**Product**
A slim, round robot vacuum cleaner for flats with hard floors and short rugs. It cleans under beds and sofas while the owner is out.

**Buyer and price**
- An online-only brand; 100,000 a year.
- Retail price €179, factory cost no more than €55.
- Each robot travels alone by parcel. Most returns in this class are for tangled hair, tired batteries and broken corners.

**Size and mass**
- At most 85 mm high and 370 mm across the body.
- At most 2.8 kg.

**Cleaning**
- Suction of at least 1,000 Pa at the fan.
- Sweeps right up to the skirting board on both sides.
- At least 500 ml of dust space, carrying up to 0.2 kg. The user can see when it is full and empty it without tools.
- Under 65 dB(A) at 1 m.

**Driving**
- At least 0.25 m/s.
- Crosses 10 mm sills.
- Feels contact across its whole front and stops at stairs.
- Runs 2 hours per charge, at an average draw of 18 W.

**Abuse**
- 0.8 m drops in its carton.
- A 100 N press on the top.

**Must fit**
- Our stock battery pack: 14.4 V, 2,500 mAh, 6 A, 38 × 38 × 75 mm, 200 g.
- Our 19 V charger with a 5.5 × 2.1 mm plug, and our dock, with two contacts 62 mm apart.

**Service**
- The customer clears hair and changes worn parts and the battery with one cross-head screwdriver at most.

**Maker**
- A plastics moulder with its own assembly hall.
- No two-material moulding presses.
- Assembly is by hand, so drives must be built and tested as separate units.

---

**What the floor and the parcel ask**

I design for 2.5 kg, or 24.5 N. With the centre of mass about 20 mm ahead of the wheels, a front caster carries 24.5 × 20 / 125 = 3.9 N and each drive wheel 10.3 N. The hard cases are a 10 mm sill, a 100 N press on the top and a carton drop. The pack holds 14.4 × 2.5 = 36 Wh, which is exactly two hours at 18 W.

**Round, with the wheels on the centre line**

A square front cleans corners better. At the 370 mm limit, though, its front corners would sweep a circle of about 520 mm when it turns, and it would trap itself between chair legs. A round body turns in its own width, and two side brushes do the corners. Each reaches about 178 mm from the centre line, against 164.5 mm for the body, so it touches the wall.

A laser turret would add 20 mm or more to the 75 mm body and break the height limit. It would also strain the price. A gyroscope, wheel encoders and infrared sensors steer instead.

**Packing 75 mm of height**

The pack lies ahead of the wheels, with the main board flat above it. The roller sits between the wheels and throws dirt rearward into a bin that slides out of the back.

A fan behind the roller would give the shortest air path. Its scroll and motor fill about 60 × 70 × 29 mm, or 120 ml, which would leave the bin under 500 ml. So the fan stands ahead of the roller. A flat duct brings clean air forward over the roller housing, and a closed exhaust duct leads it to slots in the left flank.

**A wheel that can drop**

The chassis clears the floor by 9 mm and the roller guard by 7 mm, so a 10 mm sill lifts the body. Fixed wheels would then hang in the air. Each wheel therefore sits on a 54 mm arm that drops 28 degrees, or 25 mm. A spring pulls with about 13.9 N, 27 mm above the pivot: 13.9 × 27 / 54 = 7.0 N at the tyre. That is less than the 10.3 N load, so on flat floor the arm rests on its upper stop and the roller keeps its height.

The motor lies on the pivot axis, so its lead only twists. Three stages, 12:45, 12:45 and 12:54, give 63:1. At 5,300 rpm the 65 mm tyre runs at 84 rpm, or 0.285 m/s. The 2 W motor gives 3.6 mN m; times 63 at 75 % efficiency, that is 0.17 N m against the 0.1 N m needed. The axle runs in two sintered bushes. The inner one carries about 20 N on 5 × 3.2 mm, or 1.3 MPa.

Brushed motors and moulded gears in nylon and acetal serve the price.

**The roller and the side brushes**

A motor in line with the roller would cost about 25 mm of its 142 mm core. I put it alongside, with a 12:40 toothed belt in a closed case. The 6 W motor gives 13.6 mN m, so the roller gets about 43 mN m at 1,260 rpm; it needs 40. Both are estimates, so the torque must be measured on a rug before the motor is ordered. The roller has two TPE blades and 41 tufts in two Vs that gather dirt toward the middle.

Each side brush has a flat motor and 23:1 gears, for about 150 rpm. A 0.8 W motor gives some 40 mN m there, against 30 needed.

**Air without leaks**

The bin meets the bulkhead at two openings. A rim 1 mm wide round each presses a soft gasket, about 390 mm² in all, so 2 to 3 N closes it and the latch stays light. A rubber flap keeps dust in when the bin is carried. The fan stands on rubber grommets between foam gaskets, and a 10 mm plug of open foam in the exhaust duct is the muffler.

**Surviving hands and couriers**

The chassis is PC-ABS with a 3 mm floor, because it carries the pack and the drives in a drop; the shell is ABS. Two posts under the shell's deck end about 0.3 mm above the wheel cases, so a press over them goes straight to the wheels. If all 100 N lands on one side, that wheel carries 110 N, and the steel axle's weakest section, its 4 mm hexagon at the shoulder, sees 110 × 7.3 / 6.7 = 120 MPa; even soft C10 steel yields only at about 180.

The bumper slides 4 mm on two slotted tabs. Two sprung levers push it out, and each breaks a light beam after 1.5 mm.

**Making 100,000 a year**

At this volume nearly every shaped piece is injection moulded, with drafted walls mostly 1.4 to 2 mm thick. Slides are kept mostly for upright openings, such as the bin's mouth. The bin is smoked PC, so the user sees the dust.

With no two-material presses, the tyres are stretched onto their rims, and the bumper's rubber strip and the seals are glued. The roller core is extruded and drilled, gaskets and felts are die-cut, and the axles are cold-headed. Motors, fan, pack, ball bearings, belt, switches and bristle tufts are bought.

**Leads**

All drives at their limits take 2 × 1 + 2.2 + 2 × 0.3 + 0.6 = 5.4 A, and the logic takes 0.1 A more, within the pack's 6 A. Every lead but the pack's own ends in a plug on the main board. Supply, motor and sensor plugs differ in pitch or number of ways, so a hand assembler cannot mix those up. Drop and wall sensors share one kind of plug, so each of their five leads needs a printed tag with the name beside its socket; tags and names aren't in the model yet. The long leads lie in forks that the shell closes.

**Assembly and service**

Wheel modules, belt drive, side brush drives, roller and bin are built and tested apart. The chassis takes drop and wall sensors, bumper skirt and levers first, then the cleaning head, brush drives, fan and ducts, then the wheels under screwed clamps, then the board and the bin. The shell closes the body with eight screws from below. Bumper, battery, roller, guard, caster and side brushes follow.

The customer frees the roller guard with two finger catches and pulls the caster out by hand. A side brush has one screw, the battery door two.

**Check against the brief**

- **Size:** met; 75 mm high, 331 mm long over the rubber strip and 329 mm wide, within 85 and 370.
- **Mass:** 2.5 kg by estimate, against 2.8; not shown until the parts' masses are added up.
- **Suction:** met as the fan's 1,200 Pa rating; to be tested with air flowing. The flank slots are 2.6 mm high and open about 306 mm². At 5 l/s that means 16 m/s and some 160 Pa lost; at 1.7 mm high they would open only 200 mm² and lose nearly 400 Pa. Of the 1,200 Pa, 1,040 remain before the foam and exhaust duct take theirs, so the fan's curve must show 1,000 Pa plus all these losses in flow, or the slots must grow.
- **Skirting:** met, with 14 mm of overlap.
- **Dust space:** met as enclosed room, just under 600 ml; but level dust reaches the mouth at about 230 ml, so the bin may need emptying sooner; if the air doesn't pack 500 ml in, the mouth must sit higher. The 0.2 kg load is to be tested.
- **Emptying:** met; one latch frees the bin, its lid pulls open against two catches, and the walls are clear.
- **Noise:** to be tested.
- **Speed:** met, 0.285 m/s against 0.25.
- **Sills:** to be tested. Square on, a wheel needs 10.3 × 23.5 = 242 N mm, within its 350 peak, but also grip of about 1.0, so the tyre's lugs must bite; if they slip, they must be coarser or the wheel larger. The side brush hubs hang under 3 mm from the floor and may catch on a narrow strip, so they need sloped undersides.
- **Contact and stairs:** the bumper spans the front and four drop sensors watch the floor; to be tested. A full-speed hit carries 0.1 J, or 25 N over 4 mm, so the controller must slow the robot to 0.1 m/s when its infrared sees an obstacle, which leaves about 3 N. What the infrared misses is still hit at full speed, and the bumper's tabs must be worked out for that.
- **Two hours:** to be tested; 18 W leaves no reserve for an ageing pack, and rugs will shorten the run. This stays open: the draw must fall, or the buyer must agree to a larger pack.
- **Carton drop:** to be tested.
- **Top press:** to be tested over the middle of the deck and over the caster; over the wheels the axles hold.
- **Pack, charger and dock:** met; the bay, the jack and two floor pads 62 mm apart fit them. Over the door's ribs the bay is only 38.1 mm high, so the buyer must give the pack's tolerance.
- **Service:** met. Roller, caster and filter need no tool. The 2.2 mm screws of the side brushes and the 2.9 mm screws of the battery door could come with cross recesses of different size, so both are ordered with a No. 1 recess, and one screwdriver fits them.
- **Maker's limits:** no two-material parts, met. Separate drive units: met for wheels, roller and side brushes. The two screws that hold a side brush's case down could close it only in the chassis, so two small screws of its own close it first, and the drive can be run before it goes in.
- **Cost:** not costed; the parts must be priced against the €55 before release. Brushed motors, moulded gears and the absence of a turret serve it.

Two trade-offs remain. The roller is fixed to the chassis, so it does not follow deep carpet. Its motor driver bears about 1.9 A continuously, so the 2.2 A limit is for starts and jams, and the controller must stop the roller after 2 s above 1.9 A. Neither this nor the slowing before obstacles is in the model yet.

design.py (build123d, millimetres) builds the pieces and their assembly, and ends with product, the parts list, where each made piece names the folder of its shop programs. Its other words: bodies: what moves as one, the first standing still; joins: how the copies of a body hold; joints: a tree, each at 0 in the pose drawn; stops: copies that meet at the end of a range; couples: gears, screws, belts and cables; followers: pushed along until they touch; rolls: how it runs on the floor; springs: their two ends; cables: drawn only; order: each copy with the way it comes from, and how far; show: about six seconds of the product at work; along: threaded on before the wire is fixed; limbs: a latch, tab or flap that bends as part of its piece; yearly: how many are made in a year; spec: the ratings, loads, sizes and flows of such a product; drives: what moves each axis; tools: tool points with their payload. Part 1 of 4:

FILE: design.py
"""Slim round robot vacuum cleaner. It drives toward -x; its left flank faces -y."""

from math import atan2, acos, asin, cos, degrees, hypot, pi, radians, sin, sqrt, tan

from build123d import *


# Mouldings and screws
WALL = 2
THIN = 1.6
DRAFT = 1
RIB_DRAFT = 0.6
SHUT_OFF = 3  # the lean of an opening's edge, where mould steel shuts on steel
GATE_RELIEF = 0.6  # room for a gate's vestige
ROOT_R = 0.6  # at the roots of ribs; corners between walls have up to half the wall
PILOT, CLEAR = 2.3, 3.2  # for 2.9 tapping screws
SMALL_PILOT, SMALL_CLEAR, SMALL_COARSE = 1.75, 2.4, 2.8  # for 2.2 tapping screws; ISO 273 fine and coarse
BOSS_D = 6
PILOT_DEPTH = 9

# Body
HEIGHT = 75
BODY_R = 163.5
LEAN = 1.5  # the flanks lean in toward the top
FLOOR_Z, FLOOR_T = 9, 3  # ground clearance and the chassis's wall
INSIDE_Z = FLOOR_Z + FLOOR_T
FLAT_R = 146  # the underside slopes up from here
SKIRT_Z = 20.5
SEAM_Z = 27  # between black chassis and white shell
NOSE_R = 156  # the body behind the bumper
SHOULDER_X = 11.5  # where the full flank begins
CREASE_Z = 70.5
DECK_Z = 68.5
DISC_R, DISC_T = 150, 2
DISC_Z = DECK_Z + WALL
TOP_Z = DISC_Z + DISC_T
BUTTON_X, BUTTON_L, BUTTON_W, BUTTON_TRAVEL, BUTTON_PLAY = -93, 27, 16, 0.3, 0.4
SHELL_SCREWS = [(-124, 81), (-48, 66), (28, 146.8), (80, 110)]  # each side
SHELL_BOSS_Z, SHELL_SOCKET = 52, 1.5  # each post has a conical socket that centres its boss
FLOOR_RIBS = [((-70, 41), (-64.5, 46.5), 42), ((-70, 48), (-63, 48), 15), ((-63, 48), (-70.5, 82), 44), ((-63, 48), (-48, 66), 44), ((-70.5, 82), (-69.7, 100), 24),  # from, to, top
              ((-68.5, 14), (-54, 14), 23), ((-48, 66), (-36, 100), 17), ((-48, 66), (-36, 38), 23), ((-124, 81), (-110.5, 93), 24),
              ((-124, 81), (-129.5, 84.6), 24), ((-73.5, 93), (-73.5, 136), 24), ((-110.5, 93), (-110.5, 108), 24),
              ((36.8, 110), (80, 110), 22.5), ((80, 110), (93.5, 110), 44), ((60, 97), (60, 150), 22.5), ((80, 97), (80, 140), 22.5),
              ((36.8, 122), (101, 122), 22.5), ((36.8, 132.8), (92, 132.8), 22.5), ((36.8, 132.8), (45, 132.8), 51)]
CREVICES = [(-124, 81, 6), (-112, 3, 2), (-103, 51, 2), (-71, 97, 3), (-66, 65, 1), (-39, 43, 2), (-38, 143, 4), (28, 143, 4),  # x, y and reach: too tight for a fillet
            (61, 127, 5), (69, 123, 2), (86, 126, 7), (93, 110, 1)]
DECK_RIB_Z = 63.5
DECK_RIBS = [((-50, 46), (40, 46)), ((-120, 88), (40, 88)), ((-50, 46), (-50, 59)), ((-20, 46), (-20, 88)), ((10, 46), (10, 88)), ((40, 46), (40, 88)),
             ((-70, 88), (-70, 133)), ((54, 104), (54, 140)), ((54, 122), (88, 122))]

# Flank panels
PANEL_ANGLE, PANEL_TOP = 63, 53
PANEL_W, PANEL_TOP_W = 54.5, 52
VENT_Y, VENT_FIELD, VENT_PITCH, VENT_L, VENT_H = -7.5, 30.6, 6.6, 5, 2.6
VENT_Z, VENT_ROW, VENT_ROWS = 32.5, 4.1, 5
ROCKER_Y, JACK_Y, SOCKET_Z = 8, -14, 40  # in the right panel
FIN_X, FIN_Y, FIN_T, FIN_TOP = 148, 26.2, 2.4, 50  # fins behind both edges of each panel

# Bumper
BUMPER_X, BUMPER_PROUD, BUMPER_END, BUMPER_TRAVEL = -2, 1, 6.5, 4
BUMPER_Z, BUMPER_LOW = 22, 15
WINDOW_Z, WINDOW_TOP, WINDOW_LOW, WINDOW_END, WINDOW_STEP = 33, 58, 28, -27.5, 75.5
WINDOW_CATCH = 20  # the slope of the window's ends
STRIP_Z, STRIP_H, STRIP_T, STRIP_ARC = 26.5, 4.5, 1.6, 74
BUMPER_SCREW_R, BUMPER_SCREW_ANGLES, BUMPER_BOSS_D, BUMPER_BOSS_H = 160.5, (15, 45, 72, 90), 4.6, 7.5
TAB_X, TAB_Y, TAB_W = -131, 54, 12  # slotted guide tabs
GUIDE_X, GUIDE_R, KEEPER_X, KEEPER_R, KEEPER_TOP = (-22, -2), 155, (-21, -15, -9), 159.5, 36  # each end slides between chassis and shell
RUNNER_X, RUNNER_R = KEEPER_X[1:], 159  # two runners carry each end while a side hit swings it outward
LEVER_X, LEVER_Y, LEVER_Z, LEVER_T = -124, 12, 27.2, 4  # bump levers
LEVER_NOSE_Y, LEVER_SPRING_Y, LEVER_SEAT_X, LEVER_STOP_Y, VANE_Y = 70, 52, -109, 63.3, 68
BARRIER_X, BARRIER_Z, BARRIER_EAR = -113.5, 21.5, 10
VANE_L = BARRIER_X - LEVER_X - 1.5  # the vane breaks the beam after 1.5 of the bumper's 4

# Wheel modules
TYRE_D, TYRE_W, RIM_D, TRACK = 65, 16, 56, 222
AXLE_Z = TYRE_D / 2
WHEEL_MODULE, PINION_TEETH, CLUSTER_TEETH, OUTPUT_TEETH = 0.6, 12, 45, 54
SHIFT, BACKLASH = 0.3, 0.14
STAGE = WHEEL_MODULE * (PINION_TEETH + CLUSTER_TEETH) / 2
ARM = 2 * STAGE + WHEEL_MODULE * (PINION_TEETH + OUTPUT_TEETH) / 2
PIVOT_X = -ARM
ARM_DROP = 28
CASE_Y, CASE_H, CASE_FLOOR = 120.3, 14, 2  # from the case's inner face outward
CASE_NOSE_R, CASE_TAIL_R = 15.2, 19
CASE_SCREWS = [(-11, 0), (41, 16.6), (41, -16.6)]
GEAR_Z = (2.6, 6, 9.4)
CLUSTER_W, CLUSTER_H, CLUSTER_RECESS = 3, 7.4, 1.2
OUTPUT_W, OUTPUT_WEB = 4, 2
OUTER_BUSH_Z = GEAR_Z[2] + OUTPUT_W + 0.2  # it stands proud inside the cover, and takes the output gear's thrust
SLEEVE_D, SLEEVE_L, TRUNNION_D = 28.8, 23, 8
AXLE_D, AXLE_HEX, AXLE_HEX_L, AXLE_L = 5, 4, 8.8, 28
BUSH_D, BUSH_L = 8, 3.2
HORN_EYE, HORN_T, FINGER_R, FINGER_T = (-4, 27), 3, 20, 3
WHEEL_MOTOR_D, WHEEL_MOTOR_L, WHEEL_MOTOR_HOLES = 24.4, 31, 17
WELL_IN, WELL_OUT, WELL_REAR, WELL_TOP = 101.5, 140.5, 35.5, 51.5
CRADLE_Y = CASE_Y + CASE_H + THIN + 0.4
CLAMP_SCREWS, CLAMP_T = [(-70.5, 82), (-38, 145)], 3
DROP_SWITCH, DROP_SWITCH_Z = (-69.6, 122), 43.9  # it trips at 23 of the wheel's 25 of drop
SWITCH_SIZE, SWITCH_PROUD, SWITCH_TRAVEL = (5.8, 12.8, 6.5), 3.2, 2
SPRING_POST, SPRING_NECK = (47, CASE_Y + CASE_H - HORN_T / 2), 4.6
SPRING_Z = AXLE_Z + HORN_EYE[1]

# Caster
CASTER_X, CASTER_TRAIL, CASTER_D, CASTER_W = -130, 5, 16, 12
FORK_D, FORK_TOP, STEM_D, STEM_TOP = 31, 22, 7, 32
BEAD_R, BEAD_W, BEAD_Z, STEM_SLIT, STEM_BORE = 3.9, 4, STEM_TOP + 1, 2.2, 3.6  # the split stem snaps in, and pulls out for cleaning
FORK_SKID = [(-FORK_D / 2 - 1, FLOOR_Z + 1), (-1, 3)]  # its lower edge rides up a sill

# Side brushes
BRUSH_X, BRUSH_Y, BRUSH_R = -92, 103.5, 75
TUFT_Z, TUFT_D, TUFT_ROOT, TUFT_DROOP, TUFT_BEND, TUFT_SPREAD = 6.3, 2.8, 9, 9, 5.1, 13
BRUSH_HUB_D, BRUSH_ARM_R, BRUSH_HEX, BRUSH_HEX_L, BRUSH_WEB = 20, 18, 5.5, 2.8, 1.2
BRUSH_MODULE, BRUSH_PINION, BRUSH_CLUSTER, BRUSH_OUTPUT = 0.5, 10, 46, 50
BRUSH_STAGE = BRUSH_MODULE * (BRUSH_PINION + BRUSH_OUTPUT) / 2
BRUSH_SPAN = BRUSH_STAGE + BRUSH_MODULE * (BRUSH_PINION + BRUSH_CLUSTER) / 2
BRUSH_CASE_R, BRUSH_CASE_Z, BRUSH_LID_Z, BRUSH_EAR = 15, 18, 28.4, (10.5, 18.5)
BRUSH_LID_EAR = (18, 15.8)  # beside each ear, a small screw closes the case before it goes into the chassis
BRUSH_MOTOR_D, BRUSH_MOTOR_L, BRUSH_MOTOR_HOLES = 32, 19.5, 17

# Roller and its belt drive
ROLLER_X, ROLLER_D, CORE_D, CORE_L, CORE_BORE = 20, 38, 18, 142, 7
ROLLER_Z = ROLLER_D / 2
BLADE_L, BLADE_T, BLADE_FOOT_W, BLADE_FOOT = 138, 2, 4.6, (5.6, 7)  # its foot lies between these radii, in a T-slot
ROW_TUFTS, ROW_PITCH, ROW_SWEEP, ROW_DEPTH = 21, 6.6, 22, 4  # each row is a V whose ends lead its middle by twice the sweep
PEG, KEY_L, SPIGOT_L = 5, 1.9, 10
HOOD_Y, HOOD_R, CAP_W, CAP_END = 79.5, 21, 14.5, 93.5
MOUTH_X, MOUTH_W, MOUTH_Z, MOUTH_H = 55, 100, 28.5, 13  # dirt into the bin
OUTLET_W, OUTLET_Z, OUTLET_H = 64, 58.3, 6.2  # clean air out of it
BIN_SWITCH = (-66, 48.6)  # y and z in the bulkhead
HOOD_SCREWS, HOOD_DOWELS = [(3, -84.2), (43.5, -84.2), (43.5, 84.2), (-6, 42)], [(-6, -42), (36.5, 84.2)]
DOWEL_HOLE, DOWEL_SLOT = 3, 4.4  # the first dowel stands in a slot that points at the second
JOG_X = 48.8  # the bulkhead beside the bin's hinges
FUNNEL, FUNNEL_Z = ((38, HOOD_Y + 0.5), (MOUTH_X - 1.7, MOUTH_W / 2 + 1.2)), (43.2, 29.5)  # vanes that turn the dirt toward the mouth
BELT_Y, BELT_CASE_H, BELT_CASE_R, BELT_WALL, ROLLER_MOTOR_AT = 82, 12, 12, 1.3, (39.4, 13)  # the case ends level with the guard
BELT_PITCH, BELT_W, LARGE_TEETH, SMALL_TEETH = 1.5, 5, 40, 12  # 1.5GT belt
BELT_EAR_Z, BELT_EARS, BELT_PILOTS = 50, [(5, 77), (27, 77)], (12.5, 8.2)  # each pilot cores its boss down to the roof
BRACKET_X, BRACKET_TIP, BRACKET_RIM = (-12.5, 20.5), -9.5, 3  # the case's ear, in the belt drive's axes
ROLLER_MOTOR_D, ROLLER_MOTOR_L, ROLLER_MOTOR_HOLES = 27.7, 38, 16
RAMP_FOOT, RAMP_ANGLE, GUARD_Y = (39, FLOOR_Z - WALL), 57, 73
RAMP_Y, SILL_X, TOE_X, TOE_Y = HOOD_Y - 0.3, 49.5, 51.1, (17, 50)  # the ramp's gussets hook over the sill
CATCH_X, CATCH_Y, CATCH_W, CATCH_TOP, CATCH_BARB = -11.3, 64, 24, 21.5, 0.75  # two finger catches at the guard's front
FINGER_X, FINGER_W, FINGER_TOP = -26, 12, 16

# Fan and duct
FAN_X, FAN_R, FAN_Z, FAN_TOP, FAN_INLET = -35, 30, 25, 43, 30
FAN_EAR_R, FAN_EAR_ANGLES = 36, (65, 130, 230)
DUCT_Z, DUCT_TOP, DUCT_R, DUCT_W = 46, 66, 21, 71
DUCT_EAR = (3, 32)
FAN_MOUTH, FAN_MOUTH_Y = (FAN_X + 6.5, FAN_X + FAN_R - 1.5, FAN_Z + 1.5, FAN_TOP - 1.5), -40  # from x, to x, from z, to z
EXHAUST_Z, EXHAUST_TOP, EXHAUST_WALL, EXHAUST_SADDLE = 23, 56, 1.4, 29
EXHAUST_X, EXHAUST_END, EXHAUST_EARS = (-33, -3.7), 153.05, [((-38.5, -50), (-35, -50)), ((69, -104), (65.5, -108.5))]  # each ear's screw and root
MUFFLER_Y, MUFFLER_T = -62, 10
VENT_MOUTH, COLLAR_X = (-22.6, 7.2, 31.8, 49.6), 155  # behind the slots: from y, to y, from z, to z
SEAL_T, SEAL_W, SEAL_LIP = 3, 3, 1

# Bin
BIN_X, BIN_Y, BIN_WING_X, BIN_ARC = 58.5, 95, 88.5, 50
BIN_Z, BIN_SEAM, BIN_TOP, BIN_R = INSIDE_Z + 0.1, 50.3, DECK_Z - 0.4, 162.9
BIN_PLAY, BIN_CORNER, BIN_DECK = 0.6, 6, 2.5
BIN_RIBS = (68, 73.5)
LEDGE_Y, LEDGE_RAMP_R, RAIL_X, RAIL_Z = 55, 138, (106, 136), FLOOR_Z + 0.4  # the bin slides on two ledges, its rails between them
BEAD_X = MOUTH_X + 2.1  # a narrow bead round each opening presses the gasket
HINGE_X, HINGE_Y, LUG_W, LID_OPEN = BIN_X - 3.5, 89.3, 5, 198.7  # the lid opens until bead lies on bead
TONGUE_X, TONGUE_Y, TONGUE_FLARE, LEDGE_Z = (143, 155), 19, 1, 47  # the lid's two catches
TRAY_Z, TRAY_TOP = 51.7, 57.6
TRAY_SCREWS = [(147, 32), (106, 110), (67, 80)]
FILTER_X, FILTER_L, FILTER_W, FILTER_Z = 103, 58, 106, 40.1
PACK_Z, PACK_TOP, PACK_RIM = FILTER_Z + 4.5, FILTER_Z + 14.5, 4.5
DETENT_Z, DETENT_W, RELEASE_W, FILTER_KEY_Y = PACK_Z - 1.3, 12, 20, 30
LATCH_W, LATCH_Z, LATCH_TOP, LATCH_X, LATCH_TRAVEL = 32, 45.5, 64.5, 141, 4.5
LATCH_FACE, LATCH_LOW, LATCH_BOX_Y, LATCH_SPRING_X, LATCH_SEAT_Z = 159.2, 33, 20.8, 147, 28
HOOK_X, HOOK_HEEL, HOOK_TOP, HOOK_Y = 153.7, 160.4, DECK_Z + 1.8, 6.5
LABEL_W, LABEL_Z, LABEL_H = 38, 22, 16

# Battery, boards and sensors
BATTERY_X, BATTERY_W, BATTERY_L = -90, 38, 75  # the bay takes a 4S 18650 pack of 38 x 38 x 75
BAY_L, BAY_TOP, LEAD_Z, DOOR_W, DOOR_L, DOOR_SCREW = 84, 53, 47.5, 43, 102, (-84, 46)
BATTERY_Y, PACK_PLUG = (BATTERY_L - BAY_L) / 2 + 0.7, (-80, 38.5, 23.5)  # the plug lies beside the pack, behind the door
BOARD_X, BOARD_Z, BOARD_L, BOARD_W, BOARD_T, BOARD_CORNER = -93, 55.5, 70, 140, 1.6, 4
BOARD_SCREWS = [(-102, 48), (-63, 48)]
SOCKET_RISE = 2.6  # from a board's face to the middle of a plug
FRONT_SOCKETS = {"front drop": 21, "bump": 32, "pad": 42, "brush": 54}  # y, on both sides
SIDE_SOCKETS = {"wheel switch": -119.5, "side drop": -99, "eyes": -86.5, "wheel": -71.5}  # x, on both sides
WALL_SOCKET = -110  # x, on the right
REAR_SOCKETS = {"bin switch": -56, "fan": -32, "battery": 20, "power panel": 35.5, "roller": 57}  # y
HOOD_FORKS, HOOD_FORK_Y, BAY_FORK, FORK_Z = (2, 28), 56, (43.3, 104), 55  # forks for the leads, which the shell's deck closes
LANES_Y, LANES_X, LANE_FORK_X, LANE_FORKS_Y, LANE_Z = (104.2, 107), (-33, -35.8), -52, (124, 140), 65.5  # over the wheel clamp and its spring
SENSOR_ANGLES, SENSOR_R, SENSOR_Z, SENSOR_L, SENSOR_W, SENSOR_HOLE = (131, 180, 229), 143, 39, 18, 41, (6, 17.2)
EMITTER_Y, RECEIVER_Y, TUNNEL_W, HOLDER_R, HOLDER_H = 12.2, 6.3, 3, 158.3, 10  # the holder's roof clears a dock receiver in the Minicast case
WALL_EYE_R, WALL_EYE_ANGLE, WALL_EYE_SIZE, WALL_EYE_Z = 150.5, 101, (8, 7, 16), 31  # it looks out to the right
CLIFF_AT, CLIFF_ANGLES, CLIFF_SIZE, CLIFF_Z = (145, 148), (169, 94), (7, 16, 11), 17
PAD_X, PAD_Y, PAD_W, PAD_T, PAD_BEND, PAD_TAB = -124, 31, 14, 0.4, 0.6, 3

X, Y, Z = (1, 0, 0), (0, 1, 0), (0, 0, 1)
FORWARD, LEFT, DOWN = (-1, 0, 0), (0, -1, 0), (0, 0, -1)
SIDES = (("left", -1), ("right", 1))
ADD, CUT, KEEP = Mode.ADD, Mode.SUBTRACT, Mode.INTERSECT
ON_FLOOR = (Align.CENTER, Align.CENTER, Align.MIN)


def flank_r(z, proud=0):
    return BODY_R + proud - (z - SKIRT_Z) * tan(radians(LEAN))


def bumper_r(z, proud=0):
    return flank_r(z, BUMPER_PROUD + proud)


def polar(r, angle, x=0, y=0):
    return (x + r * cos(radians(angle)), y + r * sin(radians(angle)))


def pairs(places):
    """Each place on the left, then on the right."""
    return [(x, side * y) for x, y in places for side in (-1, 1)]


def whole(half):
    """An outline from its right half."""
    return [*half, *[(x, -y) for x, y in reversed(half) if y]]


BUMPER_SCREWS = pairs([polar(BUMPER_SCREW_R, 180 - a, BUMPER_X) for a in BUMPER_SCREW_ANGLES])
BRUSH_SCREWS = pairs([(BRUSH_X + side * BRUSH_EAR[1], BRUSH_Y - BRUSH_EAR[0]) for side in (-1, 1)])
FAN_EARS = [polar(FAN_EAR_R, a, FAN_X) for a in FAN_EAR_ANGLES]
CLIFF_PLACES = [Rot(0, 0, side * a) * Pos(r, 0) for r, a in zip(CLIFF_AT, CLIFF_ANGLES) for side in (-1, 1)]
SENSOR_PLACES = [Rot(0, 0, a) * Pos(SENSOR_R, 0) for a in SENSOR_ANGLES]
SENSOR_SCREWS = [tuple((place * Pos(*hole)).position)[:2] for place in SENSOR_PLACES for hole in pairs([SENSOR_HOLE])]
WALL_EYE = Rot(0, 0, WALL_EYE_ANGLE) * Pos(WALL_EYE_R, 0)
BOARD_FRONT, BOARD_REAR = BOARD_X - BOARD_L / 2, BOARD_X + BOARD_L / 2
SOCKETS = {  # x and y of each socket's mouth on the main board, and the way it faces
    "middle eyes": (BOARD_FRONT, 0, 180), "wall": (WALL_SOCKET, BOARD_W / 2, 90),
    **{f"{name} {what}": (BOARD_FRONT, side * y, 180) for what, y in FRONT_SOCKETS.items() for name, side in SIDES},
    **{f"{name} {what}": (x, side * BOARD_W / 2, 90 * side) for what, x in SIDE_SOCKETS.items() for name, side in SIDES},
    **{what: (BOARD_REAR, y, 0) for what, y in REAR_SOCKETS.items()},
}
BIN_TIP = polar(BIN_R, BIN_ARC)
WING_SLOPE = (BIN_TIP[0] - BIN_WING_X) / (BIN_TIP[1] - BIN_Y)


def wing_x(y):
    return BIN_WING_X + (y - BIN_Y) * WING_SLOPE


# Features that all mouldings use


def anticlockwise(points):
    area = sum(x0 * y1 - x1 * y0 for (x0, y0), (x1, y1) in zip(points, [*points[1:], points[0]]))
    return list(points) if area > 0 else list(reversed(points))


def outline(points, plane=Plane.XY, corner=0):
    with BuildSketch(plane) as sketch:
        Polygon(*anticlockwise(points), align=None)
        if corner:
            fillet(sketch.vertices(), corner)
    return sketch.sketch


def tapered(sketch, height, draft=DRAFT, mode=ADD, both=False):
    """Extrudes a sketch along +x, -y or +z, its sides leaning in by the draft; both: on the left side too."""
    solids = []
    for face in sketch.faces():
        way = face.normal_at()
        way *= 1 if (way.X - way.Y + way.Z) * height > 0 else -1
        solid = Solid.extrude(face, way * abs(height))
        if draft:
            sides = [f for f in solid.faces() if abs(f.normal_at().dot(way)) < 0.5]
            solid = solid.draft(sides, Plane(face.center(), z_dir=way), draft)
        solids += [solid, solid.mirror(Plane.XZ)] if both else [solid]
    add(solids, mode=mode)


def prism(points, z0, z1, draft=RIB_DRAFT, mode=ADD, both=False, corner=0):
    """An outline at z0 that narrows toward z1."""
    tapered(outline(points, Plane.XY.offset(z0), corner), z1 - z0, draft, mode, both)


def block(x0, x1, y0, y1, z0, z1, draft=RIB_DRAFT, mode=ADD, both=False, corner=0):
    prism([(x0, y0), (x1, y0), (x1, y1), (x0, y1)], z0, z1, draft, mode, both, corner)


def across(points, y0, y1, draft=0, mode=ADD, both=False):
    """An outline in x and z, carried from y0 to y1."""
    tapered(outline(points, Plane.XZ.offset(-y0)), y0 - y1, draft, mode, both)


def pegs(places, d, z0, z1, draft=RIB_DRAFT, mode=ADD):
    """Round posts or holes, d across at their tip z1 and wider at z0."""
    tip, root = d / 2, d / 2 + abs(z1 - z0) * tan(radians(draft))
    with Locations([(x, y, min(z0, z1)) for x, y in places]):
        if draft:
            Cone(*((root, tip) if z1 > z0 else (tip, root)), abs(z1 - z0), align=ON_FLOOR, mode=mode)
        else:
            Cylinder(tip, abs(z1 - z0), align=ON_FLOOR, mode=mode)


def holes(places, d, z0, z1, lead=0):
    """Pin holes from z0 to z1, with a lead-in at z0."""
    pegs(places, d, z0, z1, 0, CUT)
    if lead:
        pegs(places, d - 0.2, z0, z0 + (lead + 0.1) * (1 if z1 > z0 else -1), 45, CUT)


def pilots(places, d, z0, z1):
    """Drafted holes for tapping screws, d across at 3 below their lead-in at z0."""
    pegs(places, d - 2 * (abs(z1 - z0) - 3) * tan(radians(RIB_DRAFT)), z0, z1, mode=CUT)
    pegs(places, d - 0.2, z0, z0 + (0.4 if z1 > z0 else -0.4), 45, CUT)


def countersunk(places, z0, z1):
    """Holes for flush screws that go in from below."""
    holes(places, CLEAR, z0, z1)
    pegs(places, CLEAR - 0.2, z0, z0 + 1.55, 45, CUT)


def crush_ribs(places, z0, z1):
    """They stand 0.1 off a seat's wall and grip what is pressed in, whatever the seat shrinks to."""
    pegs(places, 0.8, z0, z1, 0)


def ribs_round(d, count, z0, z1, x=0):
    crush_ribs([polar(d / 2 + 0.3, 360 * (k + 0.5) / count, x) for k in range(count)], z0, z1)


def knurl(d, z0, z1):
    """Straight teeth on a shaft, 0.06 high."""
    with BuildSketch(Plane.XY.offset(z0)) as crests:
        with PolarLocations(d / 2 - 0.1, min(round(5 * d), 16)):
            RegularPolygon(0.16, 4)
    extrude(crests.sketch, z1 - z0, Z)


def switch_pocket():
    """Takes a microswitch against a ledge, between four crush ribs."""
    w, l, h = SWITCH_SIZE
    block(-w / 2, w / 2, -l / 2, l / 2, 0, h, 0, CUT)
    block(-1.2, 1.2, 0.5 - l / 2, l / 2 - 0.5, h - 1, h + 5, 0, CUT)
    crush_ribs(pairs([(way * (w / 2 + 0.3), 4) for way in (-1, 1)]), 3, h + 0.5)


def turned(profile, start=0, arc=360, x=0, mode=ADD, blend=()):
    """Revolves an outline in r and z about an upright axis; blend: (corner's number, radius)."""
    with BuildSketch(Plane((x, 0, 0), x_dir=polar(1, start), z_dir=polar(1, start - 90))) as section:
        Polygon(*anticlockwise(profile), align=None)
        for k, radius in blend:
            fillet(section.vertices().sort_by_distance(profile[k])[0], radius)
    revolve(section.sketch, Axis((x, 0, 0), (0, 0, 1)), arc, mode=mode)


def rib(start, end, z0, z1, thickness):
    """A straight rib on each side of the robot."""
    way = degrees(atan2(end[1] - start[1], end[0] - start[0]))
    prism([polar(thickness / 2, way + turn, *point) for point, turn in ((start, 90), (start, -90), (end, -90), (end, 90))], z0, z1, both=True)


def rod(start, way, d, length, mode=ADD):
    with Locations(Plane(start, z_dir=way)):
        Cylinder(d / 2, length, align=ON_FLOOR, mode=mode)


def oval(r0, r1, end, z, start=(0, 0)):
    """Two circles and their tangents."""
    span, way = hypot(end[0] - start[0], end[1] - start[1]), degrees(atan2(end[1] - start[1], end[0] - start[0]))
    side = degrees(acos((r0 - r1) / span))
    a, b, c, d = polar(r0, way + side, *start), polar(r0, way - side, *start), polar(r1, way - side, *end), polar(r1, way + side, *end)
    with BuildSketch(Plane.XY.offset(z)) as sketch:
        with BuildLine():
            ThreePointArc(a, polar(r0, way + 180, *start), b)
            Line(b, c)
            ThreePointArc(c, polar(r1, way, *end), d)
            Line(d, a)
        make_face()
    return sketch.sketch


def fork(slot, foot, seat, thickness=1.8, cheek=1.8):
    """An upright plate whose slot takes leads that run along x; it ends just under the shell's deck."""
    top = DECK_Z - 0.2
    block(-thickness / 2, thickness / 2, -slot / 2 - cheek, slot / 2 + cheek, foot, top)
    block(-thickness, thickness, -slot / 2 - 0.1, slot / 2 + 0.1, top + 0.5, seat, mode=CUT)


def cove(part, radius, where=lambda point: True, longer=0):
    """Rounds those sharp inside corners of a part whose middles lie where asked"""
    sides = {}
    for face in part.faces():
        for edge in face.edges():
            sides.setdefault(edge, []).append(face)
    corners = []
    for edge, faces in sides.items():
        if len(faces) == 2 and edge.length > longer and where(middle := edge @ 0.5):
            a, b = (face.normal_at(middle) for face in faces)
            if a.get_angle(b) > 50 and a.cross(edge % 0.5).dot(b) > 0:
                corners.append(edge)
    fillet(corners, radius)


def hexagon(flats, z):
    return outline([polar(flats / sqrt(3), 60 * k) for k in range(6)], Plane.XY.offset(z))


def teeth(module, count, shift, z, first=0):
    """Involute spur teeth of 20 degrees; a tooth points along the angle first."""
    pitch, pressure = module * count / 2, radians(20)
    base, tip, root = pitch * cos(pressure), pitch + module * (1 + shift), pitch - module * (1.25 - shift)
    tip -= 0.1 * module * (count < 12)
    start = max(base, root)
    involute = lambda a: tan(a) - a
    half = lambda r: degrees((pi / 2 + 2 * shift * tan(pressure) - BACKLASH / module / 2) / count + involute(pressure) - involute(acos(base / r)))
    flank = (start, (start + tip) / 2, tip)
    edges = []
    for k in range(count):
        at, step = first + 360 * k / count, 360 / count
        rise, fall = [polar(r, at - half(r)) for r in flank], [polar(r, at + half(r)) for r in reversed(flank)]
        gap = [fall[2], polar(root, at + half(start)), polar(root, at + step - half(start)), polar(start, at + step - half(start))]
        gap = gap if root < base else gap[1:3]
        edges += [Edge.make_three_point_arc(*rise), Edge.make_line(rise[2], fall[0]), Edge.make_three_point_arc(*fall)]
        edges += [Edge.make_line(p, q) for p, q in zip(gap, gap[1:])]
    return Pos(0, 0, z) * Face(Wire(edges))


O = [(0, 0)]


# Body


def pillars(places, top, neck=0):
    """Tall screw posts on the chassis floor, cored from below; a neck under the screw's flange takes a spring's loop."""
    pegs(places, BOSS_D + 0.4, FLOOR_Z + 1, top - neck)
    if neck:
        pegs(places, SPRING_NECK, top - neck, top, 0)
    pilots(places, PILOT, top, top - PILOT_DEPTH)
    pegs(places, 3.4, FLOOR_Z, top - PILOT_DEPTH - WALL, mode=CUT)


def shouldered(places, d, neck, z0, shoulder, top):
    """Posts whose neck carries a part under a flange screw."""
    pegs(places, d, z0, shoulder)
    pegs(places, neck, shoulder, top, 0)
    pilots(places, PILOT, top, max(z0 + 1, top - 18))


def finger_wells(mode=ADD):
    block(FINGER_X, CATCH_X + 1, CATCH_Y - FINGER_W / 2, CATCH_Y + FINGER_W / 2, FLOOR_Z, FINGER_TOP, SHUT_OFF, mode, True)


def lead_window(mode=ADD):
    """The pack's lead leaves its bay here."""
    block(BATTERY_X + 14, BATTERY_X + 24, PACK_PLUG[1] - 5, BAY_L / 2 - 1.2, BAY_TOP + 1, LEAD_Z - 4, SHUT_OFF, mode)


def inside_dish(point):
    """Within the chassis's rim, and ahead of the bin's wings."""
    rim = NOSE_R - 1 if point.X < SHOULDER_X + 1 else BODY_R - 1
    return point.Z > INSIDE_Z - 0.1 and hypot(point.X, point.Y) < rim and point.X < wing_x(abs(point.Y)) - 2


def make_chassis():
    slope = (SKIRT_Z - FLOOR_Z) / (BODY_R - FLAT_R)
    bay_y, tip_y = BIN_Y + BIN_PLAY, BIN_TIP[1] + BIN_PLAY
    wing = lambda y: wing_x(y) - BIN_PLAY
    with BuildPart() as chassis:
        # Dish: full at the rear, set back behind the bumper
        rim = flank_r(SEAM_Z) - WALL
        turned([(0, FLOOR_Z), (BODY_R, FLOOR_Z), (BODY_R, SKIRT_Z), (flank_r(SEAM_Z), SEAM_Z), (rim, SEAM_Z), (rim - 0.2, INSIDE_Z + (rim - FLAT_R + 0.4) * slope),
                (FLAT_R - 0.6, INSIDE_Z), (0, INSIDE_Z)])
        with BuildPart(mode=CUT):
            across([(-170, 5), (SHOULDER_X - 0.4, 5), (SHOULDER_X, SEAM_Z + 1), (-170, SEAM_Z + 1)], -170, 170)
            holes(O, 2 * NOSE_R - WALL, 5, SEAM_Z + 1)
        turned([(NOSE_R - WALL - 0.25, FLOOR_Z + 1), (NOSE_R + 0.25, FLOOR_Z + 1), (NOSE_R, SEAM_Z), (NOSE_R - WALL, SEAM_Z)], 85.3, 189.4)
        block(SHOULDER_X - 0.1, SHOULDER_X + WALL + 0.2, NOSE_R - WALL - 2.5, rim + 0.6, FLOOR_Z + 1, SEAM_Z, both=True)
        cove(chassis.part, FLOOR_T / 2, lambda p: inside_dish(p) or p.X > BIN_X, 5)

        # Bin bay
        prism([(JOG_X, bay_y), (wing(bay_y), bay_y), (wing(122), 122), (wing(122) - 2.5, 123.3), (wing(bay_y) - 1.7, bay_y + 2.8), (JOG_X, bay_y + 2.8)], FLOOR_Z + 1, DECK_Z - 0.2, both=True)
        prism(whole([(62, LEDGE_Y + 0.2), (134.8, LEDGE_Y + 0.2), (117.3, 86.4), (wing(110), 110), (wing(tip_y), tip_y), (175, tip_y)]), SEAM_Z + 1, 5, mode=CUT)
        turned([(LEDGE_RAMP_R - 4, INSIDE_Z + 1), (FLAT_R, FLOOR_Z + 1), (FLAT_R + 4, FLOOR_Z + 1), (FLAT_R + 4, INSIDE_Z + 1)], -46, 92, mode=CUT)  # lifts a bin that comes in low
        prism([(wing(bay_y) + 3, bay_y - 12), (130, bay_y - 12), (130, 114), (wing(114), 114), (wing(bay_y), bay_y)], SEAM_Z + 1, INSIDE_Z, mode=CUT, both=True)

        # Wheel wells and pivot cradles
        t = FLOOR_T - 0.4
        with BuildPart():
            prism([(PIVOT_X - 17, WELL_IN - t), (WELL_REAR + t, WELL_IN - t), (WELL_REAR + t, WELL_OUT + t), (-44, WELL_OUT + t), (-44, WELL_OUT),
                   (WELL_REAR, WELL_OUT), (WELL_REAR, WELL_IN + 0.2), (PIVOT_X - 17, WELL_IN + 0.2)], FLOOR_Z + 1, DECK_Z - 0.2, both=True)
            block(PIVOT_X - 20, -27.6, WELL_IN - 5, WELL_OUT + 5, DECK_Z, WELL_TOP, mode=CUT, both=True)  # for the clamp
            block(PIVOT_X - 20, -37.5, WELL_IN - 5, WELL_IN + 5, WELL_TOP + 1, AXLE_Z, mode=CUT, both=True)
            block(WELL_REAR - 2, WELL_REAR + 5, SPRING_POST[1] - 6.2, WELL_OUT + 0.2, DECK_Z, WELL_TOP, mode=CUT, both=True)  # for the spring
        block(PIVOT_X - 6.8, PIVOT_X + 6.8, CRADLE_Y - 0.2, CRADLE_Y + 3, FLOOR_Z + 1, AXLE_Z, both=True)
        for side in (-1, 1):
            rod((PIVOT_X, side * 95, AXLE_Z), (0, side, 0), SLEEVE_D, 10, CUT)
            rod((PIVOT_X, side * 133, AXLE_Z), (0, side, 0), TRUNNION_D + 0.3, 8, CUT)

        # Battery bay with the door's rebate, and the caster's well
        half_w, half_l = BATTERY_W / 2 + 0.7, BAY_L / 2
        block(BATTERY_X - DOOR_W / 2 - WALL, BATTERY_X + DOOR_W / 2 + WALL, -DOOR_L / 2 - WALL, DOOR_L / 2 + WALL, FLOOR_Z + 1, INSIDE_Z + WALL, corner=4)
        block(BATTERY_X - half_w - 2.6, BATTERY_X + half_w + 2.6, -half_l - 2.6, half_l + 2.6, INSIDE_Z, BAY_TOP, corner=3.6)
        with Locations((0, 0, BAY_TOP)):
            pegs([(BUTTON_X + 7, 0), (BATTERY_X - 18, 0)], 3, -1, BOARD_Z - BAY_TOP)
        cove(chassis.part, 0.8, inside_dish, 15)
        pegs(pairs([DOOR_SCREW]), BOSS_D, INSIDE_Z, INSIDE_Z + 10)
        caster = [(CASTER_X, 0)]
        pegs(caster, FORK_D + 5, FLOOR_Z + 1, FORK_TOP + WALL, DRAFT)
        pegs(caster, STEM_D + 4, FORK_TOP, STEM_TOP)

        # Ribs that tie the posts and wells together
        for start, end, top in FLOOR_RIBS:
            rib(start, end, FLOOR_Z + 1, top, 2.2)
        rib((BOARD_SCREWS[0][0], half_l + 1), BOARD_SCREWS[0], FLOOR_Z + 1, BAY_TOP, 5.8)

        # Posts for brush drives, exhaust, clamps, springs, boards and shell
        pegs(BRUSH_SCREWS, BOSS_D, FLOOR_Z + 1, BRUSH_LID_Z - WALL)
        pilots(BRUSH_SCREWS, PILOT, BRUSH_LID_Z - WALL, INSIDE_Z)
        holes(pairs([(BRUSH_X, BRUSH_Y)]), 10.6, INSIDE_Z, 5, 0.5)
        pillars([screw for screw, _ in EXHAUST_EARS], EXHAUST_TOP - 0.1, WALL - 0.1)
        pillars(pairs(CLAMP_SCREWS), WELL_TOP)
        pillars(pairs([SPRING_POST]), SPRING_Z + 0.6, 1.2)
        pillars(pairs(BOARD_SCREWS), BOARD_Z)
        pegs(SENSOR_SCREWS, 4.6, FLOOR_Z + 1, SENSOR_Z)
        pilots(SENSOR_SCREWS, SMALL_PILOT, SENSOR_Z, SENSOR_Z - 8)
        shell_posts = pairs(SHELL_SCREWS)
        pegs(shell_posts, 9.6, FLOOR_Z + 1, SHELL_BOSS_Z + SHELL_SOCKET)
        pegs(shell_posts, BOSS_D + 0.2, SHELL_BOSS_Z + SHELL_SOCKET, SHELL_BOSS_Z, 20, CUT)

        # Fins that back the flank panels' flanges
        with BuildPart():
            with Locations(Rot(0, 0, -PANEL_ANGLE), Rot(0, 0, PANEL_ANGLE)):
                block(FIN_X, BODY_R, FIN_Y, FIN_Y + FIN_T, FLOOR_Z + 1, FIN_TOP, both=True)
            pegs(O, 2 * flank_r(FIN_TOP + 1, -WALL - 1.85), FLOOR_Z, FIN_TOP + 1, LEAN, KEEP)
        cove(chassis.part, ROOT_R, lambda p: inside_dish(p) and p.Z < 40 and all(hypot(p.X - x, abs(p.Y) - y) > r for x, y, r in CREVICES), 8)

        # Posts and notches for the fan, the bumper's tabs, ends and levers, light barriers and springs
        shouldered(FAN_EARS, 7.6, 5.4, FLOOR_Z + 1, FAN_Z - 2, FAN_Z + 3.6)
        shouldered(pairs([(LEVER_X, LEVER_Y)]), 7.6, 5.4, FORK_TOP - 0.1, LEVER_Z - 0.1, LEVER_Z + LEVER_T + 0.2)
        shouldered(pairs([(TAB_X, TAB_Y)]), 8.6, 6, FLOOR_Z + 1, BUMPER_Z - WALL - 0.15, BUMPER_Z + 0.2)
        block(-152, -138, TAB_Y - TAB_W / 2 - 0.8, TAB_Y + TAB_W / 2 + 0.8, SEAM_Z + 1, BUMPER_Z - WALL - 0.4, DRAFT, CUT, True)
        for x in RUNNER_X:
            block(x - 0.9, x + 0.9, sqrt((NOSE_R - 1) ** 2 - x ** 2), sqrt(RUNNER_R ** 2 - x ** 2), INSIDE_Z, BUMPER_Z, both=True)
        block(GUIDE_X[0] - 1, GUIDE_X[1] + BUMPER_TRAVEL + 1, 150, 160, SEAM_Z + 1, BUMPER_Z - WALL - 0.2, DRAFT, CUT, True)
        x, y = LEVER_SEAT_X, LEVER_SPRING_Y
        prism([(x - 5, y - 4.6), (x + 1.8, y - 4.6), (x + 1.8, y + 4.6), (x - 5, y + 4.6), (x - 5, y + 2.7), (x - 0.2, y + 2.7), (x - 0.2, y - 2.7), (x - 5, y - 2.7)],
              FLOOR_Z + 1, LEVER_Z + LEVER_T + 1, both=True)
        block(x - 5, x - 3.2, y - 3.5, y + 3.5, FLOOR_Z + 1, LEVER_Z - 0.6, both=True)
        block(LEVER_X - 7, LEVER_X - 1.6, LEVER_STOP_Y - 1.1, LEVER_STOP_Y + 1.1, FLOOR_Z + 1, LEVER_Z + LEVER_T, both=True)  # stops each lever until the bumper is on
        barriers = pairs([(BARRIER_X, VANE_Y + BARRIER_EAR)])
        pegs(barriers, 4.6, FLOOR_Z + 1, BARRIER_Z)
        pilots(barriers, SMALL_PILOT, BARRIER_Z, INSIDE_Z)
        block(BARRIER_X - 0.9, BARRIER_X + 0.9, VANE_Y - 6, VANE_Y + BARRIER_EAR - 1.5, FLOOR_Z + 1, BARRIER_Z, both=True)

        # Webs close the slits between tall posts, the caster's well and the walls beside them
        x, y = EXHAUST_EARS[1][0]
        block(x - 2.3, x + 2.3, y + 2.6, -bay_y - 1, FLOOR_Z + 1, SEAM_Z + 3)
        x, y = CLAMP_SCREWS[1]
        with Locations([Rot(0, 0, side * degrees(atan2(y, x))) for side in (-1, 1)]):
            block(hypot(x, y) + 2.4, NOSE_R - 0.8, -2, 2, FLOOR_Z + 1, SEAM_Z - 0.5)
        with Locations(WALL_EYE):
            block(-5, 1.2, 4, 7.3, FLOOR_Z + 1, WALL_EYE_Z + 2)
        block(CASTER_X + FORK_D / 2, BATTERY_X - half_w, -7.5, 7.5, INSIDE_Z, FORK_TOP + 1)

        # A fork for leads, pockets of the drop and wall sensors, slots for the charge pads' tabs
        with Locations(Pos(*BAY_FORK) * Rot(0, 0, 90)):
            fork(3.4, FLOOR_Z + 1, FORK_Z, 2.4, 4.6)
        w, l, _ = CLIFF_SIZE
        with Locations(CLIFF_PLACES):
            block(-w / 2 - 1.8, w / 2 + 1.8, -l / 2 - THIN, l / 2 + THIN, FLOOR_Z + 1, CLIFF_Z + 2.7)
            block(-w / 2, w / 2, -l / 2, l / 2, CLIFF_Z + 4, CLIFF_Z, 0, CUT)
            crush_ribs(pairs([(way * (w / 2 + 0.3), 5) for way in (-1, 1)]), CLIFF_Z - 0.5, CLIFF_Z + 2.4)
            block(-w / 2 + 0.7, w / 2 - 0.7, -l / 2 + 1, l / 2 - 1, CLIFF_Z + 1, 5, mode=CUT)
        l, w, _ = WALL_EYE_SIZE
        with Locations(WALL_EYE):
            block(-l / 2 - 1.8, l / 2 + 1.3, w / 2 - 1.2, w / 2 + 1.7, FLOOR_Z + 1, WALL_EYE_Z + 3, both=True)
            block(-l / 2, l / 2, -w / 2, w / 2, WALL_EYE_Z + 4, WALL_EYE_Z, 0, CUT)
            crush_ribs(pairs([(way * 2.5, w / 2 + 0.3) for way in (-1, 1)]), WALL_EYE_Z - 0.5, WALL_EYE_Z + 2.6)
        half = PAD_W / 2 + 0.15
        for way in (-1, 1):
            block(PAD_X - half, PAD_X + half, PAD_Y + way * (half - 1.6), PAD_Y + way * half, INSIDE_Z + 1, 5, mode=CUT, both=True)

        # Wheel and roller openings, slots and finger wells for the guard's catches, dowels for the roller's housing
        prism([(-41, WELL_IN + 0.5), (WELL_REAR - 0.3, WELL_IN + 0.5), (WELL_REAR - 0.3, WELL_OUT - 0.3), (-45, WELL_OUT - 0.3), (-45, CRADLE_Y - 0.2),
               (-51, CRADLE_Y - 0.2), (-51, CASE_Y - 1), (-41, CASE_Y - 1)], 17, 5, mode=CUT, both=True)
        block(FINGER_X - 1.7, CATCH_X, CATCH_Y - FINGER_W / 2 - 1.7, CATCH_Y + FINGER_W / 2 + 1.7, FLOOR_Z + 1, FINGER_TOP + THIN, both=True)
        finger_wells(CUT)
        block(CATCH_X, -3.9, CATCH_Y - CATCH_W / 2 - 0.4, CATCH_Y + CATCH_W / 2 + 0.4, INSIDE_Z, FLOOR_Z, 0, CUT, True)
        front, cap = ROLLER_X - HOOD_R, CAP_W / 2 + 0.5
        prism([(front, -HOOD_Y), (ROLLER_X - cap, -HOOD_Y), (ROLLER_X - cap, -CAP_END), (ROLLER_X + cap, -CAP_END), (ROLLER_X + cap, -HOOD_Y), (SILL_X, -HOOD_Y),
               (SILL_X, HOOD_Y), (32.5, HOOD_Y), (32.5, 96.5), (-4, 96.5), (-4, HOOD_Y), (front, HOOD_Y)], INSIDE_Z + 0.5, 5, mode=CUT)
        pegs(HOOD_DOWELS, 2.8, FLOOR_Z + 1, INSIDE_Z + 3, DRAFT)
        countersunk(HOOD_SCREWS, FLOOR_Z, INSIDE_Z)

        # The underside: slope, pockets and screw wells
        turned([(FLAT_R, FLOOR_Z), (FLAT_R, 5), (175, 5), (175, FLOOR_Z + (175 - FLAT_R) * slope)], mode=CUT)
        block(BATTERY_X - DOOR_W / 2 - 0.2, BATTERY_X + DOOR_W / 2 + 0.2, -DOOR_L / 2 - 0.2, DOOR_L / 2 + 0.2, FLOOR_Z, INSIDE_Z, mode=CUT, corner=2.7)
        cove(chassis.part, ROOT_R, lambda p: abs(p.Z - INSIDE_Z) < 0.1 and abs(p.X - BATTERY_X) < DOOR_W / 2 + 1 and abs(p.Y) < DOOR_L / 2 + 1)
        block(BATTERY_X - DOOR_W / 2 - 0.9, BATTERY_X + DOOR_W / 2 + 0.9, -4, 4, FLOOR_Z, FLOOR_Z + WALL, DRAFT, CUT)  # clears the door's gate, either way round
        block(BATTERY_X - half_w, BATTERY_X + half_w, -half_l, half_l, FLOOR_Z, BAY_TOP - WALL, mode=CUT, corner=1.2)
        cove(chassis.part, ROOT_R, lambda p: abs(p.Z - BAY_TOP + WALL) < 0.1 and abs(p.X - BATTERY_X) < half_w and abs(p.Y) < half_l)
        lead_window(CUT)
        end = BATTERY_Y + BATTERY_L / 2 + 0.2
        block(BATTERY_X - half_w - 1, BATTERY_X - half_w + 6, end, end + 2.2, BAY_TOP - 1, INSIDE_Z + 3)  # keeps the pack off its plug
        pilots(pairs([DOOR_SCREW]), PILOT, INSIDE_Z, INSIDE_Z + 8.5)
        pegs(caster, FORK_D + 1, FLOOR_Z, FORK_TOP, DRAFT, CUT)
        cove(chassis.part, WALL / 2, lambda p: abs(p.Z - FORK_TOP) < 0.1 and hypot(p.X - CASTER_X, p.Y) < FORK_D / 2 + 1)
        pegs(caster, STEM_D + 0.25, FORK_TOP, STEM_TOP, mode=CUT)
        pegs(shell_posts, 6.4, FLOOR_Z, SHELL_BOSS_Z - 2.5, mode=CUT)
        holes(shell_posts, CLEAR, SHELL_BOSS_Z, SHELL_BOSS_Z - 3)
    return chassis.part


def panel_outline(more, x, low=SEAM_Z):
    with BuildSketch(Plane.YZ.offset(x)) as sketch:
        Polygon((-PANEL_W / 2 - more, low), (PANEL_W / 2 + more, low), (PANEL_TOP_W / 2 + more, PANEL_TOP + more), (-PANEL_TOP_W / 2 - more, PANEL_TOP + more), align=None)
        fillet(sketch.vertices().group_by(Axis.Y)[-1], max(1.5 + more, 0.5))
    return sketch.sketch


def bay_outline(less):
    """The opening for the bin, seen from behind."""
    half, top = BIN_TIP[1] + BIN_PLAY - less, DECK_Z - less
    with BuildSketch(Plane.YZ.offset(40)) as sketch:
        Polygon((-half - 0.6, 0), (half + 0.6, 0), (half - 0.1, top), (-half + 0.1, top), align=None)
        fillet(sketch.vertices().group_by(Axis.Y)[-1], BIN_CORNER - less)
    return sketch.sketch


def panel_openings(mode=ADD):
    with Locations(Rot(0, 0, -PANEL_ANGLE), Rot(0, 0, PANEL_ANGLE)):
        tapered(panel_outline(0.15, 150, SEAM_Z - 0.1), 20, 0, mode)


def nose_notches(mode=ADD):
    with Locations(SENSOR_PLACES):
        block(5, 20, -SENSOR_W / 2, SENSOR_W / 2, SEAM_Z - 1, SENSOR_Z + 13, SHUT_OFF, mode)
    with Locations(WALL_EYE):
        block(0, 10, -6, 6, SEAM_Z - 1, WALL_EYE_Z + WALL_EYE_SIZE[2] + 2, SHUT_OFF, mode)
    block(-150, -130, LEVER_NOSE_Y - 9, LEVER_NOSE_Y + 5, SEAM_Z - 1, LEVER_Z + LEVER_T + 1.5, SHUT_OFF, mode, True)

def make_shell():
    with BuildPart() as shell:
        # Rear flank with its raised rim, and the lower nose that the bumper covers
        turned([(0, SEAM_Z), (flank_r(SEAM_Z), SEAM_Z), (flank_r(CREASE_Z), CREASE_Z), (159.8, HEIGHT), (157.6, HEIGHT), (154.2, TOP_Z), (0, TOP_Z)],
               blend=[(2, 3), (3, 1), (4, 1.5), (5, 2)])
        across([(-170, 20), (SHOULDER_X - 0.1, 20), (SHOULDER_X + 0.5, CREASE_Z), (SHOULDER_X + 3, HEIGHT + 1), (-170, HEIGHT + 1)], -170, 170, mode=CUT)
        turned([(0, SEAM_Z), (NOSE_R, SEAM_Z), (NOSE_R - 0.8, TOP_Z), (0, TOP_Z)])
        turned([(0, SEAM_Z), (NOSE_R - WALL, SEAM_Z), (NOSE_R - WALL - 0.7, DECK_Z), (0, DECK_Z)], mode=CUT, blend=[(2, WALL / 2)])
        with BuildPart(mode=CUT):
            turned([(0, SEAM_Z), (flank_r(SEAM_Z) - WALL, SEAM_Z), (flank_r(CREASE_Z) - WALL, CREASE_Z), (158.8, HEIGHT - WALL), (158.2, HEIGHT - WALL),
                    (155, TOP_Z - WALL), (152.6, TOP_Z - WALL), (152, DECK_Z), (0, DECK_Z)], blend=[(3, ROOT_R), (6, WALL / 2)])
            across([(SHOULDER_X + WALL, 20), (170, 20), (170, HEIGHT), (SHOULDER_X + 4.6, HEIGHT), (SHOULDER_X + 2.6, CREASE_Z)], -170, 170, mode=KEEP)
        cove(shell.part, WALL / 2, lambda p: p.Z < DECK_Z - 5)
        pegs(O, 2 * DISC_R + 0.8, HEIGHT, DISC_Z, 5, CUT)
        pegs(O, 8, DISC_Z, DISC_Z - GATE_RELIEF, 45, CUT)  # clears the disc's gate

        # Openings for the bin, the flank panels and the button
        with BuildPart(mode=CUT):
            tapered(bay_outline(0), 130, 0)
            block(95, 175, -130, 130, 0, DECK_Z, 0, KEEP)
        panel_openings(CUT)
        tapered(button_outline(2.2, DISC_Z), -3, mode=CUT)
        block(BUTTON_X - BUTTON_W / 2 - 3.2, BUTTON_X + BUTTON_W / 2 + 3.2, -3, 3, DISC_Z, DECK_Z - 1, DRAFT, CUT, corner=0.8)  # clears its gate, either way round

        # Notches for sensors and bump levers, ribs, screw bosses
        nose_notches(CUT)
        for start, end in DECK_RIBS:
            rib(start, end, DECK_Z + 1, DECK_RIB_Z, 1.3)
        cove(shell.part, ROOT_R, lambda p: hypot(p.X, p.Y) < DISC_R + 1 and DECK_RIB_Z < p.Z < DECK_Z + 0.1)
        # Keepers hold the bumper's ends down, and a tooth in the rim takes the bin's hook
        for x in KEEPER_X:
            for end in (KEEPER_TOP, BUMPER_Z + 0.3):
                block(x - 0.8, x + 0.8, sqrt((GUIDE_R - 0.4) ** 2 - x ** 2), sqrt(KEEPER_R ** 2 - x ** 2), SEAM_Z, end, both=True)
        block(LATCH_FACE + 0.15, LATCH_FACE + 1.6, -HOOK_Y - 2, HOOK_Y + 2, HEIGHT - 2.4, DECK_Z)
        # Posts over the axles pass a push on the top straight to the wheels
        buffers, tip = pairs([(0, CASE_Y + 4)]), AXLE_Z + CASE_TAIL_R + 0.2
        pegs(buffers, BOSS_D, DECK_Z + 1, tip)
        pegs(buffers, 3, DISC_Z, tip + WALL, mode=CUT)
        pegs(pairs(SHELL_SCREWS), BOSS_D, DISC_Z, SHELL_BOSS_Z)
        pilots(pairs(SHELL_SCREWS), PILOT, SHELL_BOSS_Z, DECK_Z)
    return shell.part


def button_outline(more, z):
    with BuildSketch(Plane.XY.offset(z)) as sketch:
        with Locations((BUTTON_X, 0)):
            SlotOverall(BUTTON_L + 2 * more, BUTTON_W + 2 * more, rotation=90)
    return sketch.sketch


def make_top_disc():
    with BuildPart() as disc:
        turned([(0, DISC_Z), (DISC_R, DISC_Z), (DISC_R - 0.1, TOP_Z), (0, TOP_Z)], blend=[(2, 0.6)])
        tapered(button_outline(0.3, TOP_Z), -DISC_T, 3, CUT)
        tapered(button_outline(1, TOP_Z), -0.9, 45, CUT)  # bevel round the button
    return disc.part


def make_button():
    """It stands on the start switch, and lets the lamp shine through."""
    low, top = DISC_Z - BUTTON_PLAY - 1.4, TOP_Z + 0.6
    with BuildPart() as button:
        tapered(button_outline(0, low), top - low)
        fillet(button.edges().group_by(Axis.Z)[-1], 0.5)
        tapered(button_outline(1.9, low), 1.4)  # flange under the disc
        tapered(button_outline(-1.5, low), top - low - 1.5, mode=CUT)
        pegs([(BUTTON_X, 0)], 2.8, top - 1, BOARD_Z + BOARD_T + 5)
    return button.part


def flank_panel():
    """The plain panel, facing +x, with a flange that the shell traps."""
    with BuildPart() as panel:
        skin = lambda a, b: [(flank_r(20, a), 20), (flank_r(20, b), 20), (flank_r(60, b), 60), (flank_r(60, a), 60)]
        turned(skin(-WALL - 0.2, 0), -15, 30)
        tapered(panel_outline(0, 150), 20, 0, KEEP)
        with BuildPart():
            turned(skin(-WALL - 1.7, -WALL - 0.15), -15, 30)
            tapered(panel_outline(2, 150, SEAM_Z - 3), 20, 0, KEEP)
        with BuildPart(mode=CUT):
            turned(skin(-WALL - 3, -WALL), -15, 30)
            tapered(panel_outline(-1.5, 150, SEAM_Z + 1.5), 20, 0, KEEP)
    return panel.part


def vent_mouth(more, x):
    y0, y1, z0, z1 = VENT_MOUTH
    return outline([(y0 - more, z0 - more), (y1 + more + 0.6, z0 - more), (y1 + more + 0.6, z1 + more), (y0 - more, z1 + more)], Plane.YZ.offset(x))


def make_vent_panel():
    with BuildSketch(Plane.YZ.offset(150)) as slots:
        for row in range(VENT_ROWS):
            with Locations((VENT_Y, VENT_Z + row * VENT_ROW)):
                with GridLocations(VENT_PITCH, 0, 5 + row % 2, 1):
                    Rectangle(VENT_L, VENT_H)
        with Locations((VENT_Y, VENT_Z)):
            Rectangle(VENT_FIELD, 60, mode=KEEP)
    with BuildPart() as panel:
        add(flank_panel())
        with BuildPart():  # a flat collar for the exhaust's gasket
            tapered(vent_mouth(2.2, BODY_R), COLLAR_X - BODY_R, RIB_DRAFT)
            tapered(vent_mouth(0.8, COLLAR_X), BODY_R - COLLAR_X, RIB_DRAFT, CUT)
            pegs(O, 2 * flank_r(60, -1), 20, 60, LEAN, KEEP)
        extrude(slots.sketch, 20, mode=CUT)
    return panel.part


SOCKET_X = flank_r(SOCKET_Z) - 3.5  # the sunk face of the switch panel


def make_switch_panel():
    """Takes a 19 x 12.7 snap-in rocker and an M8 jack for a 5.5 x 2.1 plug"""
    well = lambda more, x: outline([(JACK_Y - 7 - more, SOCKET_Z - 8.5 - more), (ROCKER_Y + 11 + more, SOCKET_Z - 8.5 - more),
                                    (ROCKER_Y + 11 + more, SOCKET_Z + 8.5 + more), (JACK_Y - 7 - more, SOCKET_Z + 8.5 + more)], Plane.YZ.offset(x), 1 + more)
    with BuildPart() as panel:
        add(flank_panel())
        tapered(well(1.5, SOCKET_X + 1.2), -1.2 - THIN)
        with BuildPart():
            tapered(well(1.5, SOCKET_X + 1.2), 5, 0)
            pegs(O, 2 * flank_r(60, -1), 20, 60, LEAN, KEEP)
        tapered(well(0, SOCKET_X + 5), -5, mode=CUT)
        block(150, 170, ROCKER_Y - 9.6, ROCKER_Y + 9.6, SOCKET_Z - 6.45, SOCKET_Z + 6.45, 0, CUT)
        rod((150, JACK_Y, SOCKET_Z), (1, 0, 0), 8.2, 20, CUT)
    return panel.part


def make_battery_door():
    with BuildPart() as door:
        block(BATTERY_X - DOOR_W / 2, BATTERY_X + DOOR_W / 2, -DOOR_L / 2, DOOR_L / 2, FLOOR_Z, INSIDE_Z, corner=2.5)
        fillet(door.edges().group_by(Axis.Z)[-1], ROOT_R)
        countersunk(pairs([DOOR_SCREW]), FLOOR_Z, INSIDE_Z)
        block(BATTERY_X - 10, BATTERY_X + 10, 20, 21.2, INSIDE_Z - 1, INSIDE_Z + 0.9, both=True)
    return door.part


def make_charge_pad():
    """Lies under the floor; its two tabs pass through slots and are folded over inside"""
    low, top, corner = FLOOR_Z - PAD_T, INSIDE_Z + PAD_T, PAD_BEND + PAD_T
    with BuildPart() as pad:
        with BuildSketch(Plane.YZ):
            with Locations((0, (low + top) / 2)):
                RectangleRounded(PAD_W, top - low, corner)
                RectangleRounded(PAD_W - 2 * PAD_T, FLOOR_T, PAD_BEND, mode=CUT)
            with Locations((0, top)):
                Rectangle(PAD_W - 2 * (corner + PAD_TAB), 2, mode=CUT)
        extrude(amount=PAD_W / 2, both=True)
    return pad.part


# Bumper


def window_band(low, top, inner, outer, half_angle, start=None, mode=ADD):
    """A band of the bumper's wall, its edges drafted to open outward or inward."""
    lean = 0.09 * (outer - inner) * (1 if mode == CUT else -1)
    profile = [(bumper_r(low, inner), low), (bumper_r(low, outer), low - lean), (bumper_r(top, outer), top + lean), (bumper_r(top, inner), top)]
    turned(profile, 180 - half_angle if start is None else start, 2 * half_angle, BUMPER_X)


def behind_bumper(mode=ADD):
    across([(BUMPER_END, 20), (170, 20), (170, HEIGHT + 1), (BUMPER_END - 3, HEIGHT + 1), (BUMPER_END - 0.6, CREASE_Z)], -170, 170, mode=mode)


def make_bumper():
    lip = TOP_Z + 0.3
    with BuildPart() as bumper:
        turned([(bumper_r(BUMPER_Z), BUMPER_Z), (bumper_r(CREASE_Z), CREASE_Z), (160.7, HEIGHT), (155.5, HEIGHT), (152.8, lip + 1.2), (152.7, lip),
                (159.8, lip), (bumper_r(70, -WALL), 70), (bumper_r(BUMPER_Z, -WALL), BUMPER_Z)], 80, 200, BUMPER_X, blend=[(1, 3), (2, 1), (3, 2), (6, WALL / 2)])
        # The inside of each end is flat, so that the mould's lifter draws out rearward
        flat = [(bumper_r(BUMPER_Z, -WALL) - 0.4, BUMPER_Z), (bumper_r(BUMPER_Z, -1), BUMPER_Z), (bumper_r(70, -1), 70), (160, lip + 0.5), (159.4, lip + 0.5), (159.4, lip),
                (bumper_r(70, -WALL) - 0.4, 70)]
        tapered(outline(flat, Plane.YZ.offset(-15)), 25, 0, both=True)
        behind_bumper(CUT)
        with BuildPart(mode=CUT):
            window_band(WINDOW_Z, WINDOW_TOP, -2.5, 0.5, 85, mode=CUT)
            for start in (95, 180 + WINDOW_STEP):
                window_band(WINDOW_LOW, WINDOW_Z + 1, -2.5, 0.5, (85 - WINDOW_STEP) / 2, start, CUT)
            block(-170, WINDOW_END, -170, 170, 20, 70, 0, KEEP)
        pegs(BUMPER_SCREWS, BUMPER_BOSS_D, BUMPER_Z + BUMPER_BOSS_H, BUMPER_Z)
        pilots(BUMPER_SCREWS, SMALL_PILOT, BUMPER_Z, BUMPER_Z + 6)
    return bumper.part


def window_ends(mode=ADD):
    """Each end slopes, and wedges the window forward as it springs past the opening's inner edge, whatever the two shrink to."""
    low, run = 0, tan(radians(WINDOW_CATCH))
    x, y = WINDOW_END - 0.1, sqrt(bumper_r(low, -WALL) ** 2 - (WINDOW_END - BUMPER_X) ** 2)
    prism(whole([(-200, y + 30), (x - 30 * run, y + 30), (x + 4 * run, y - 4)]), low, 2 * HEIGHT, LEAN * sin(radians(WINDOW_CATCH)), mode)
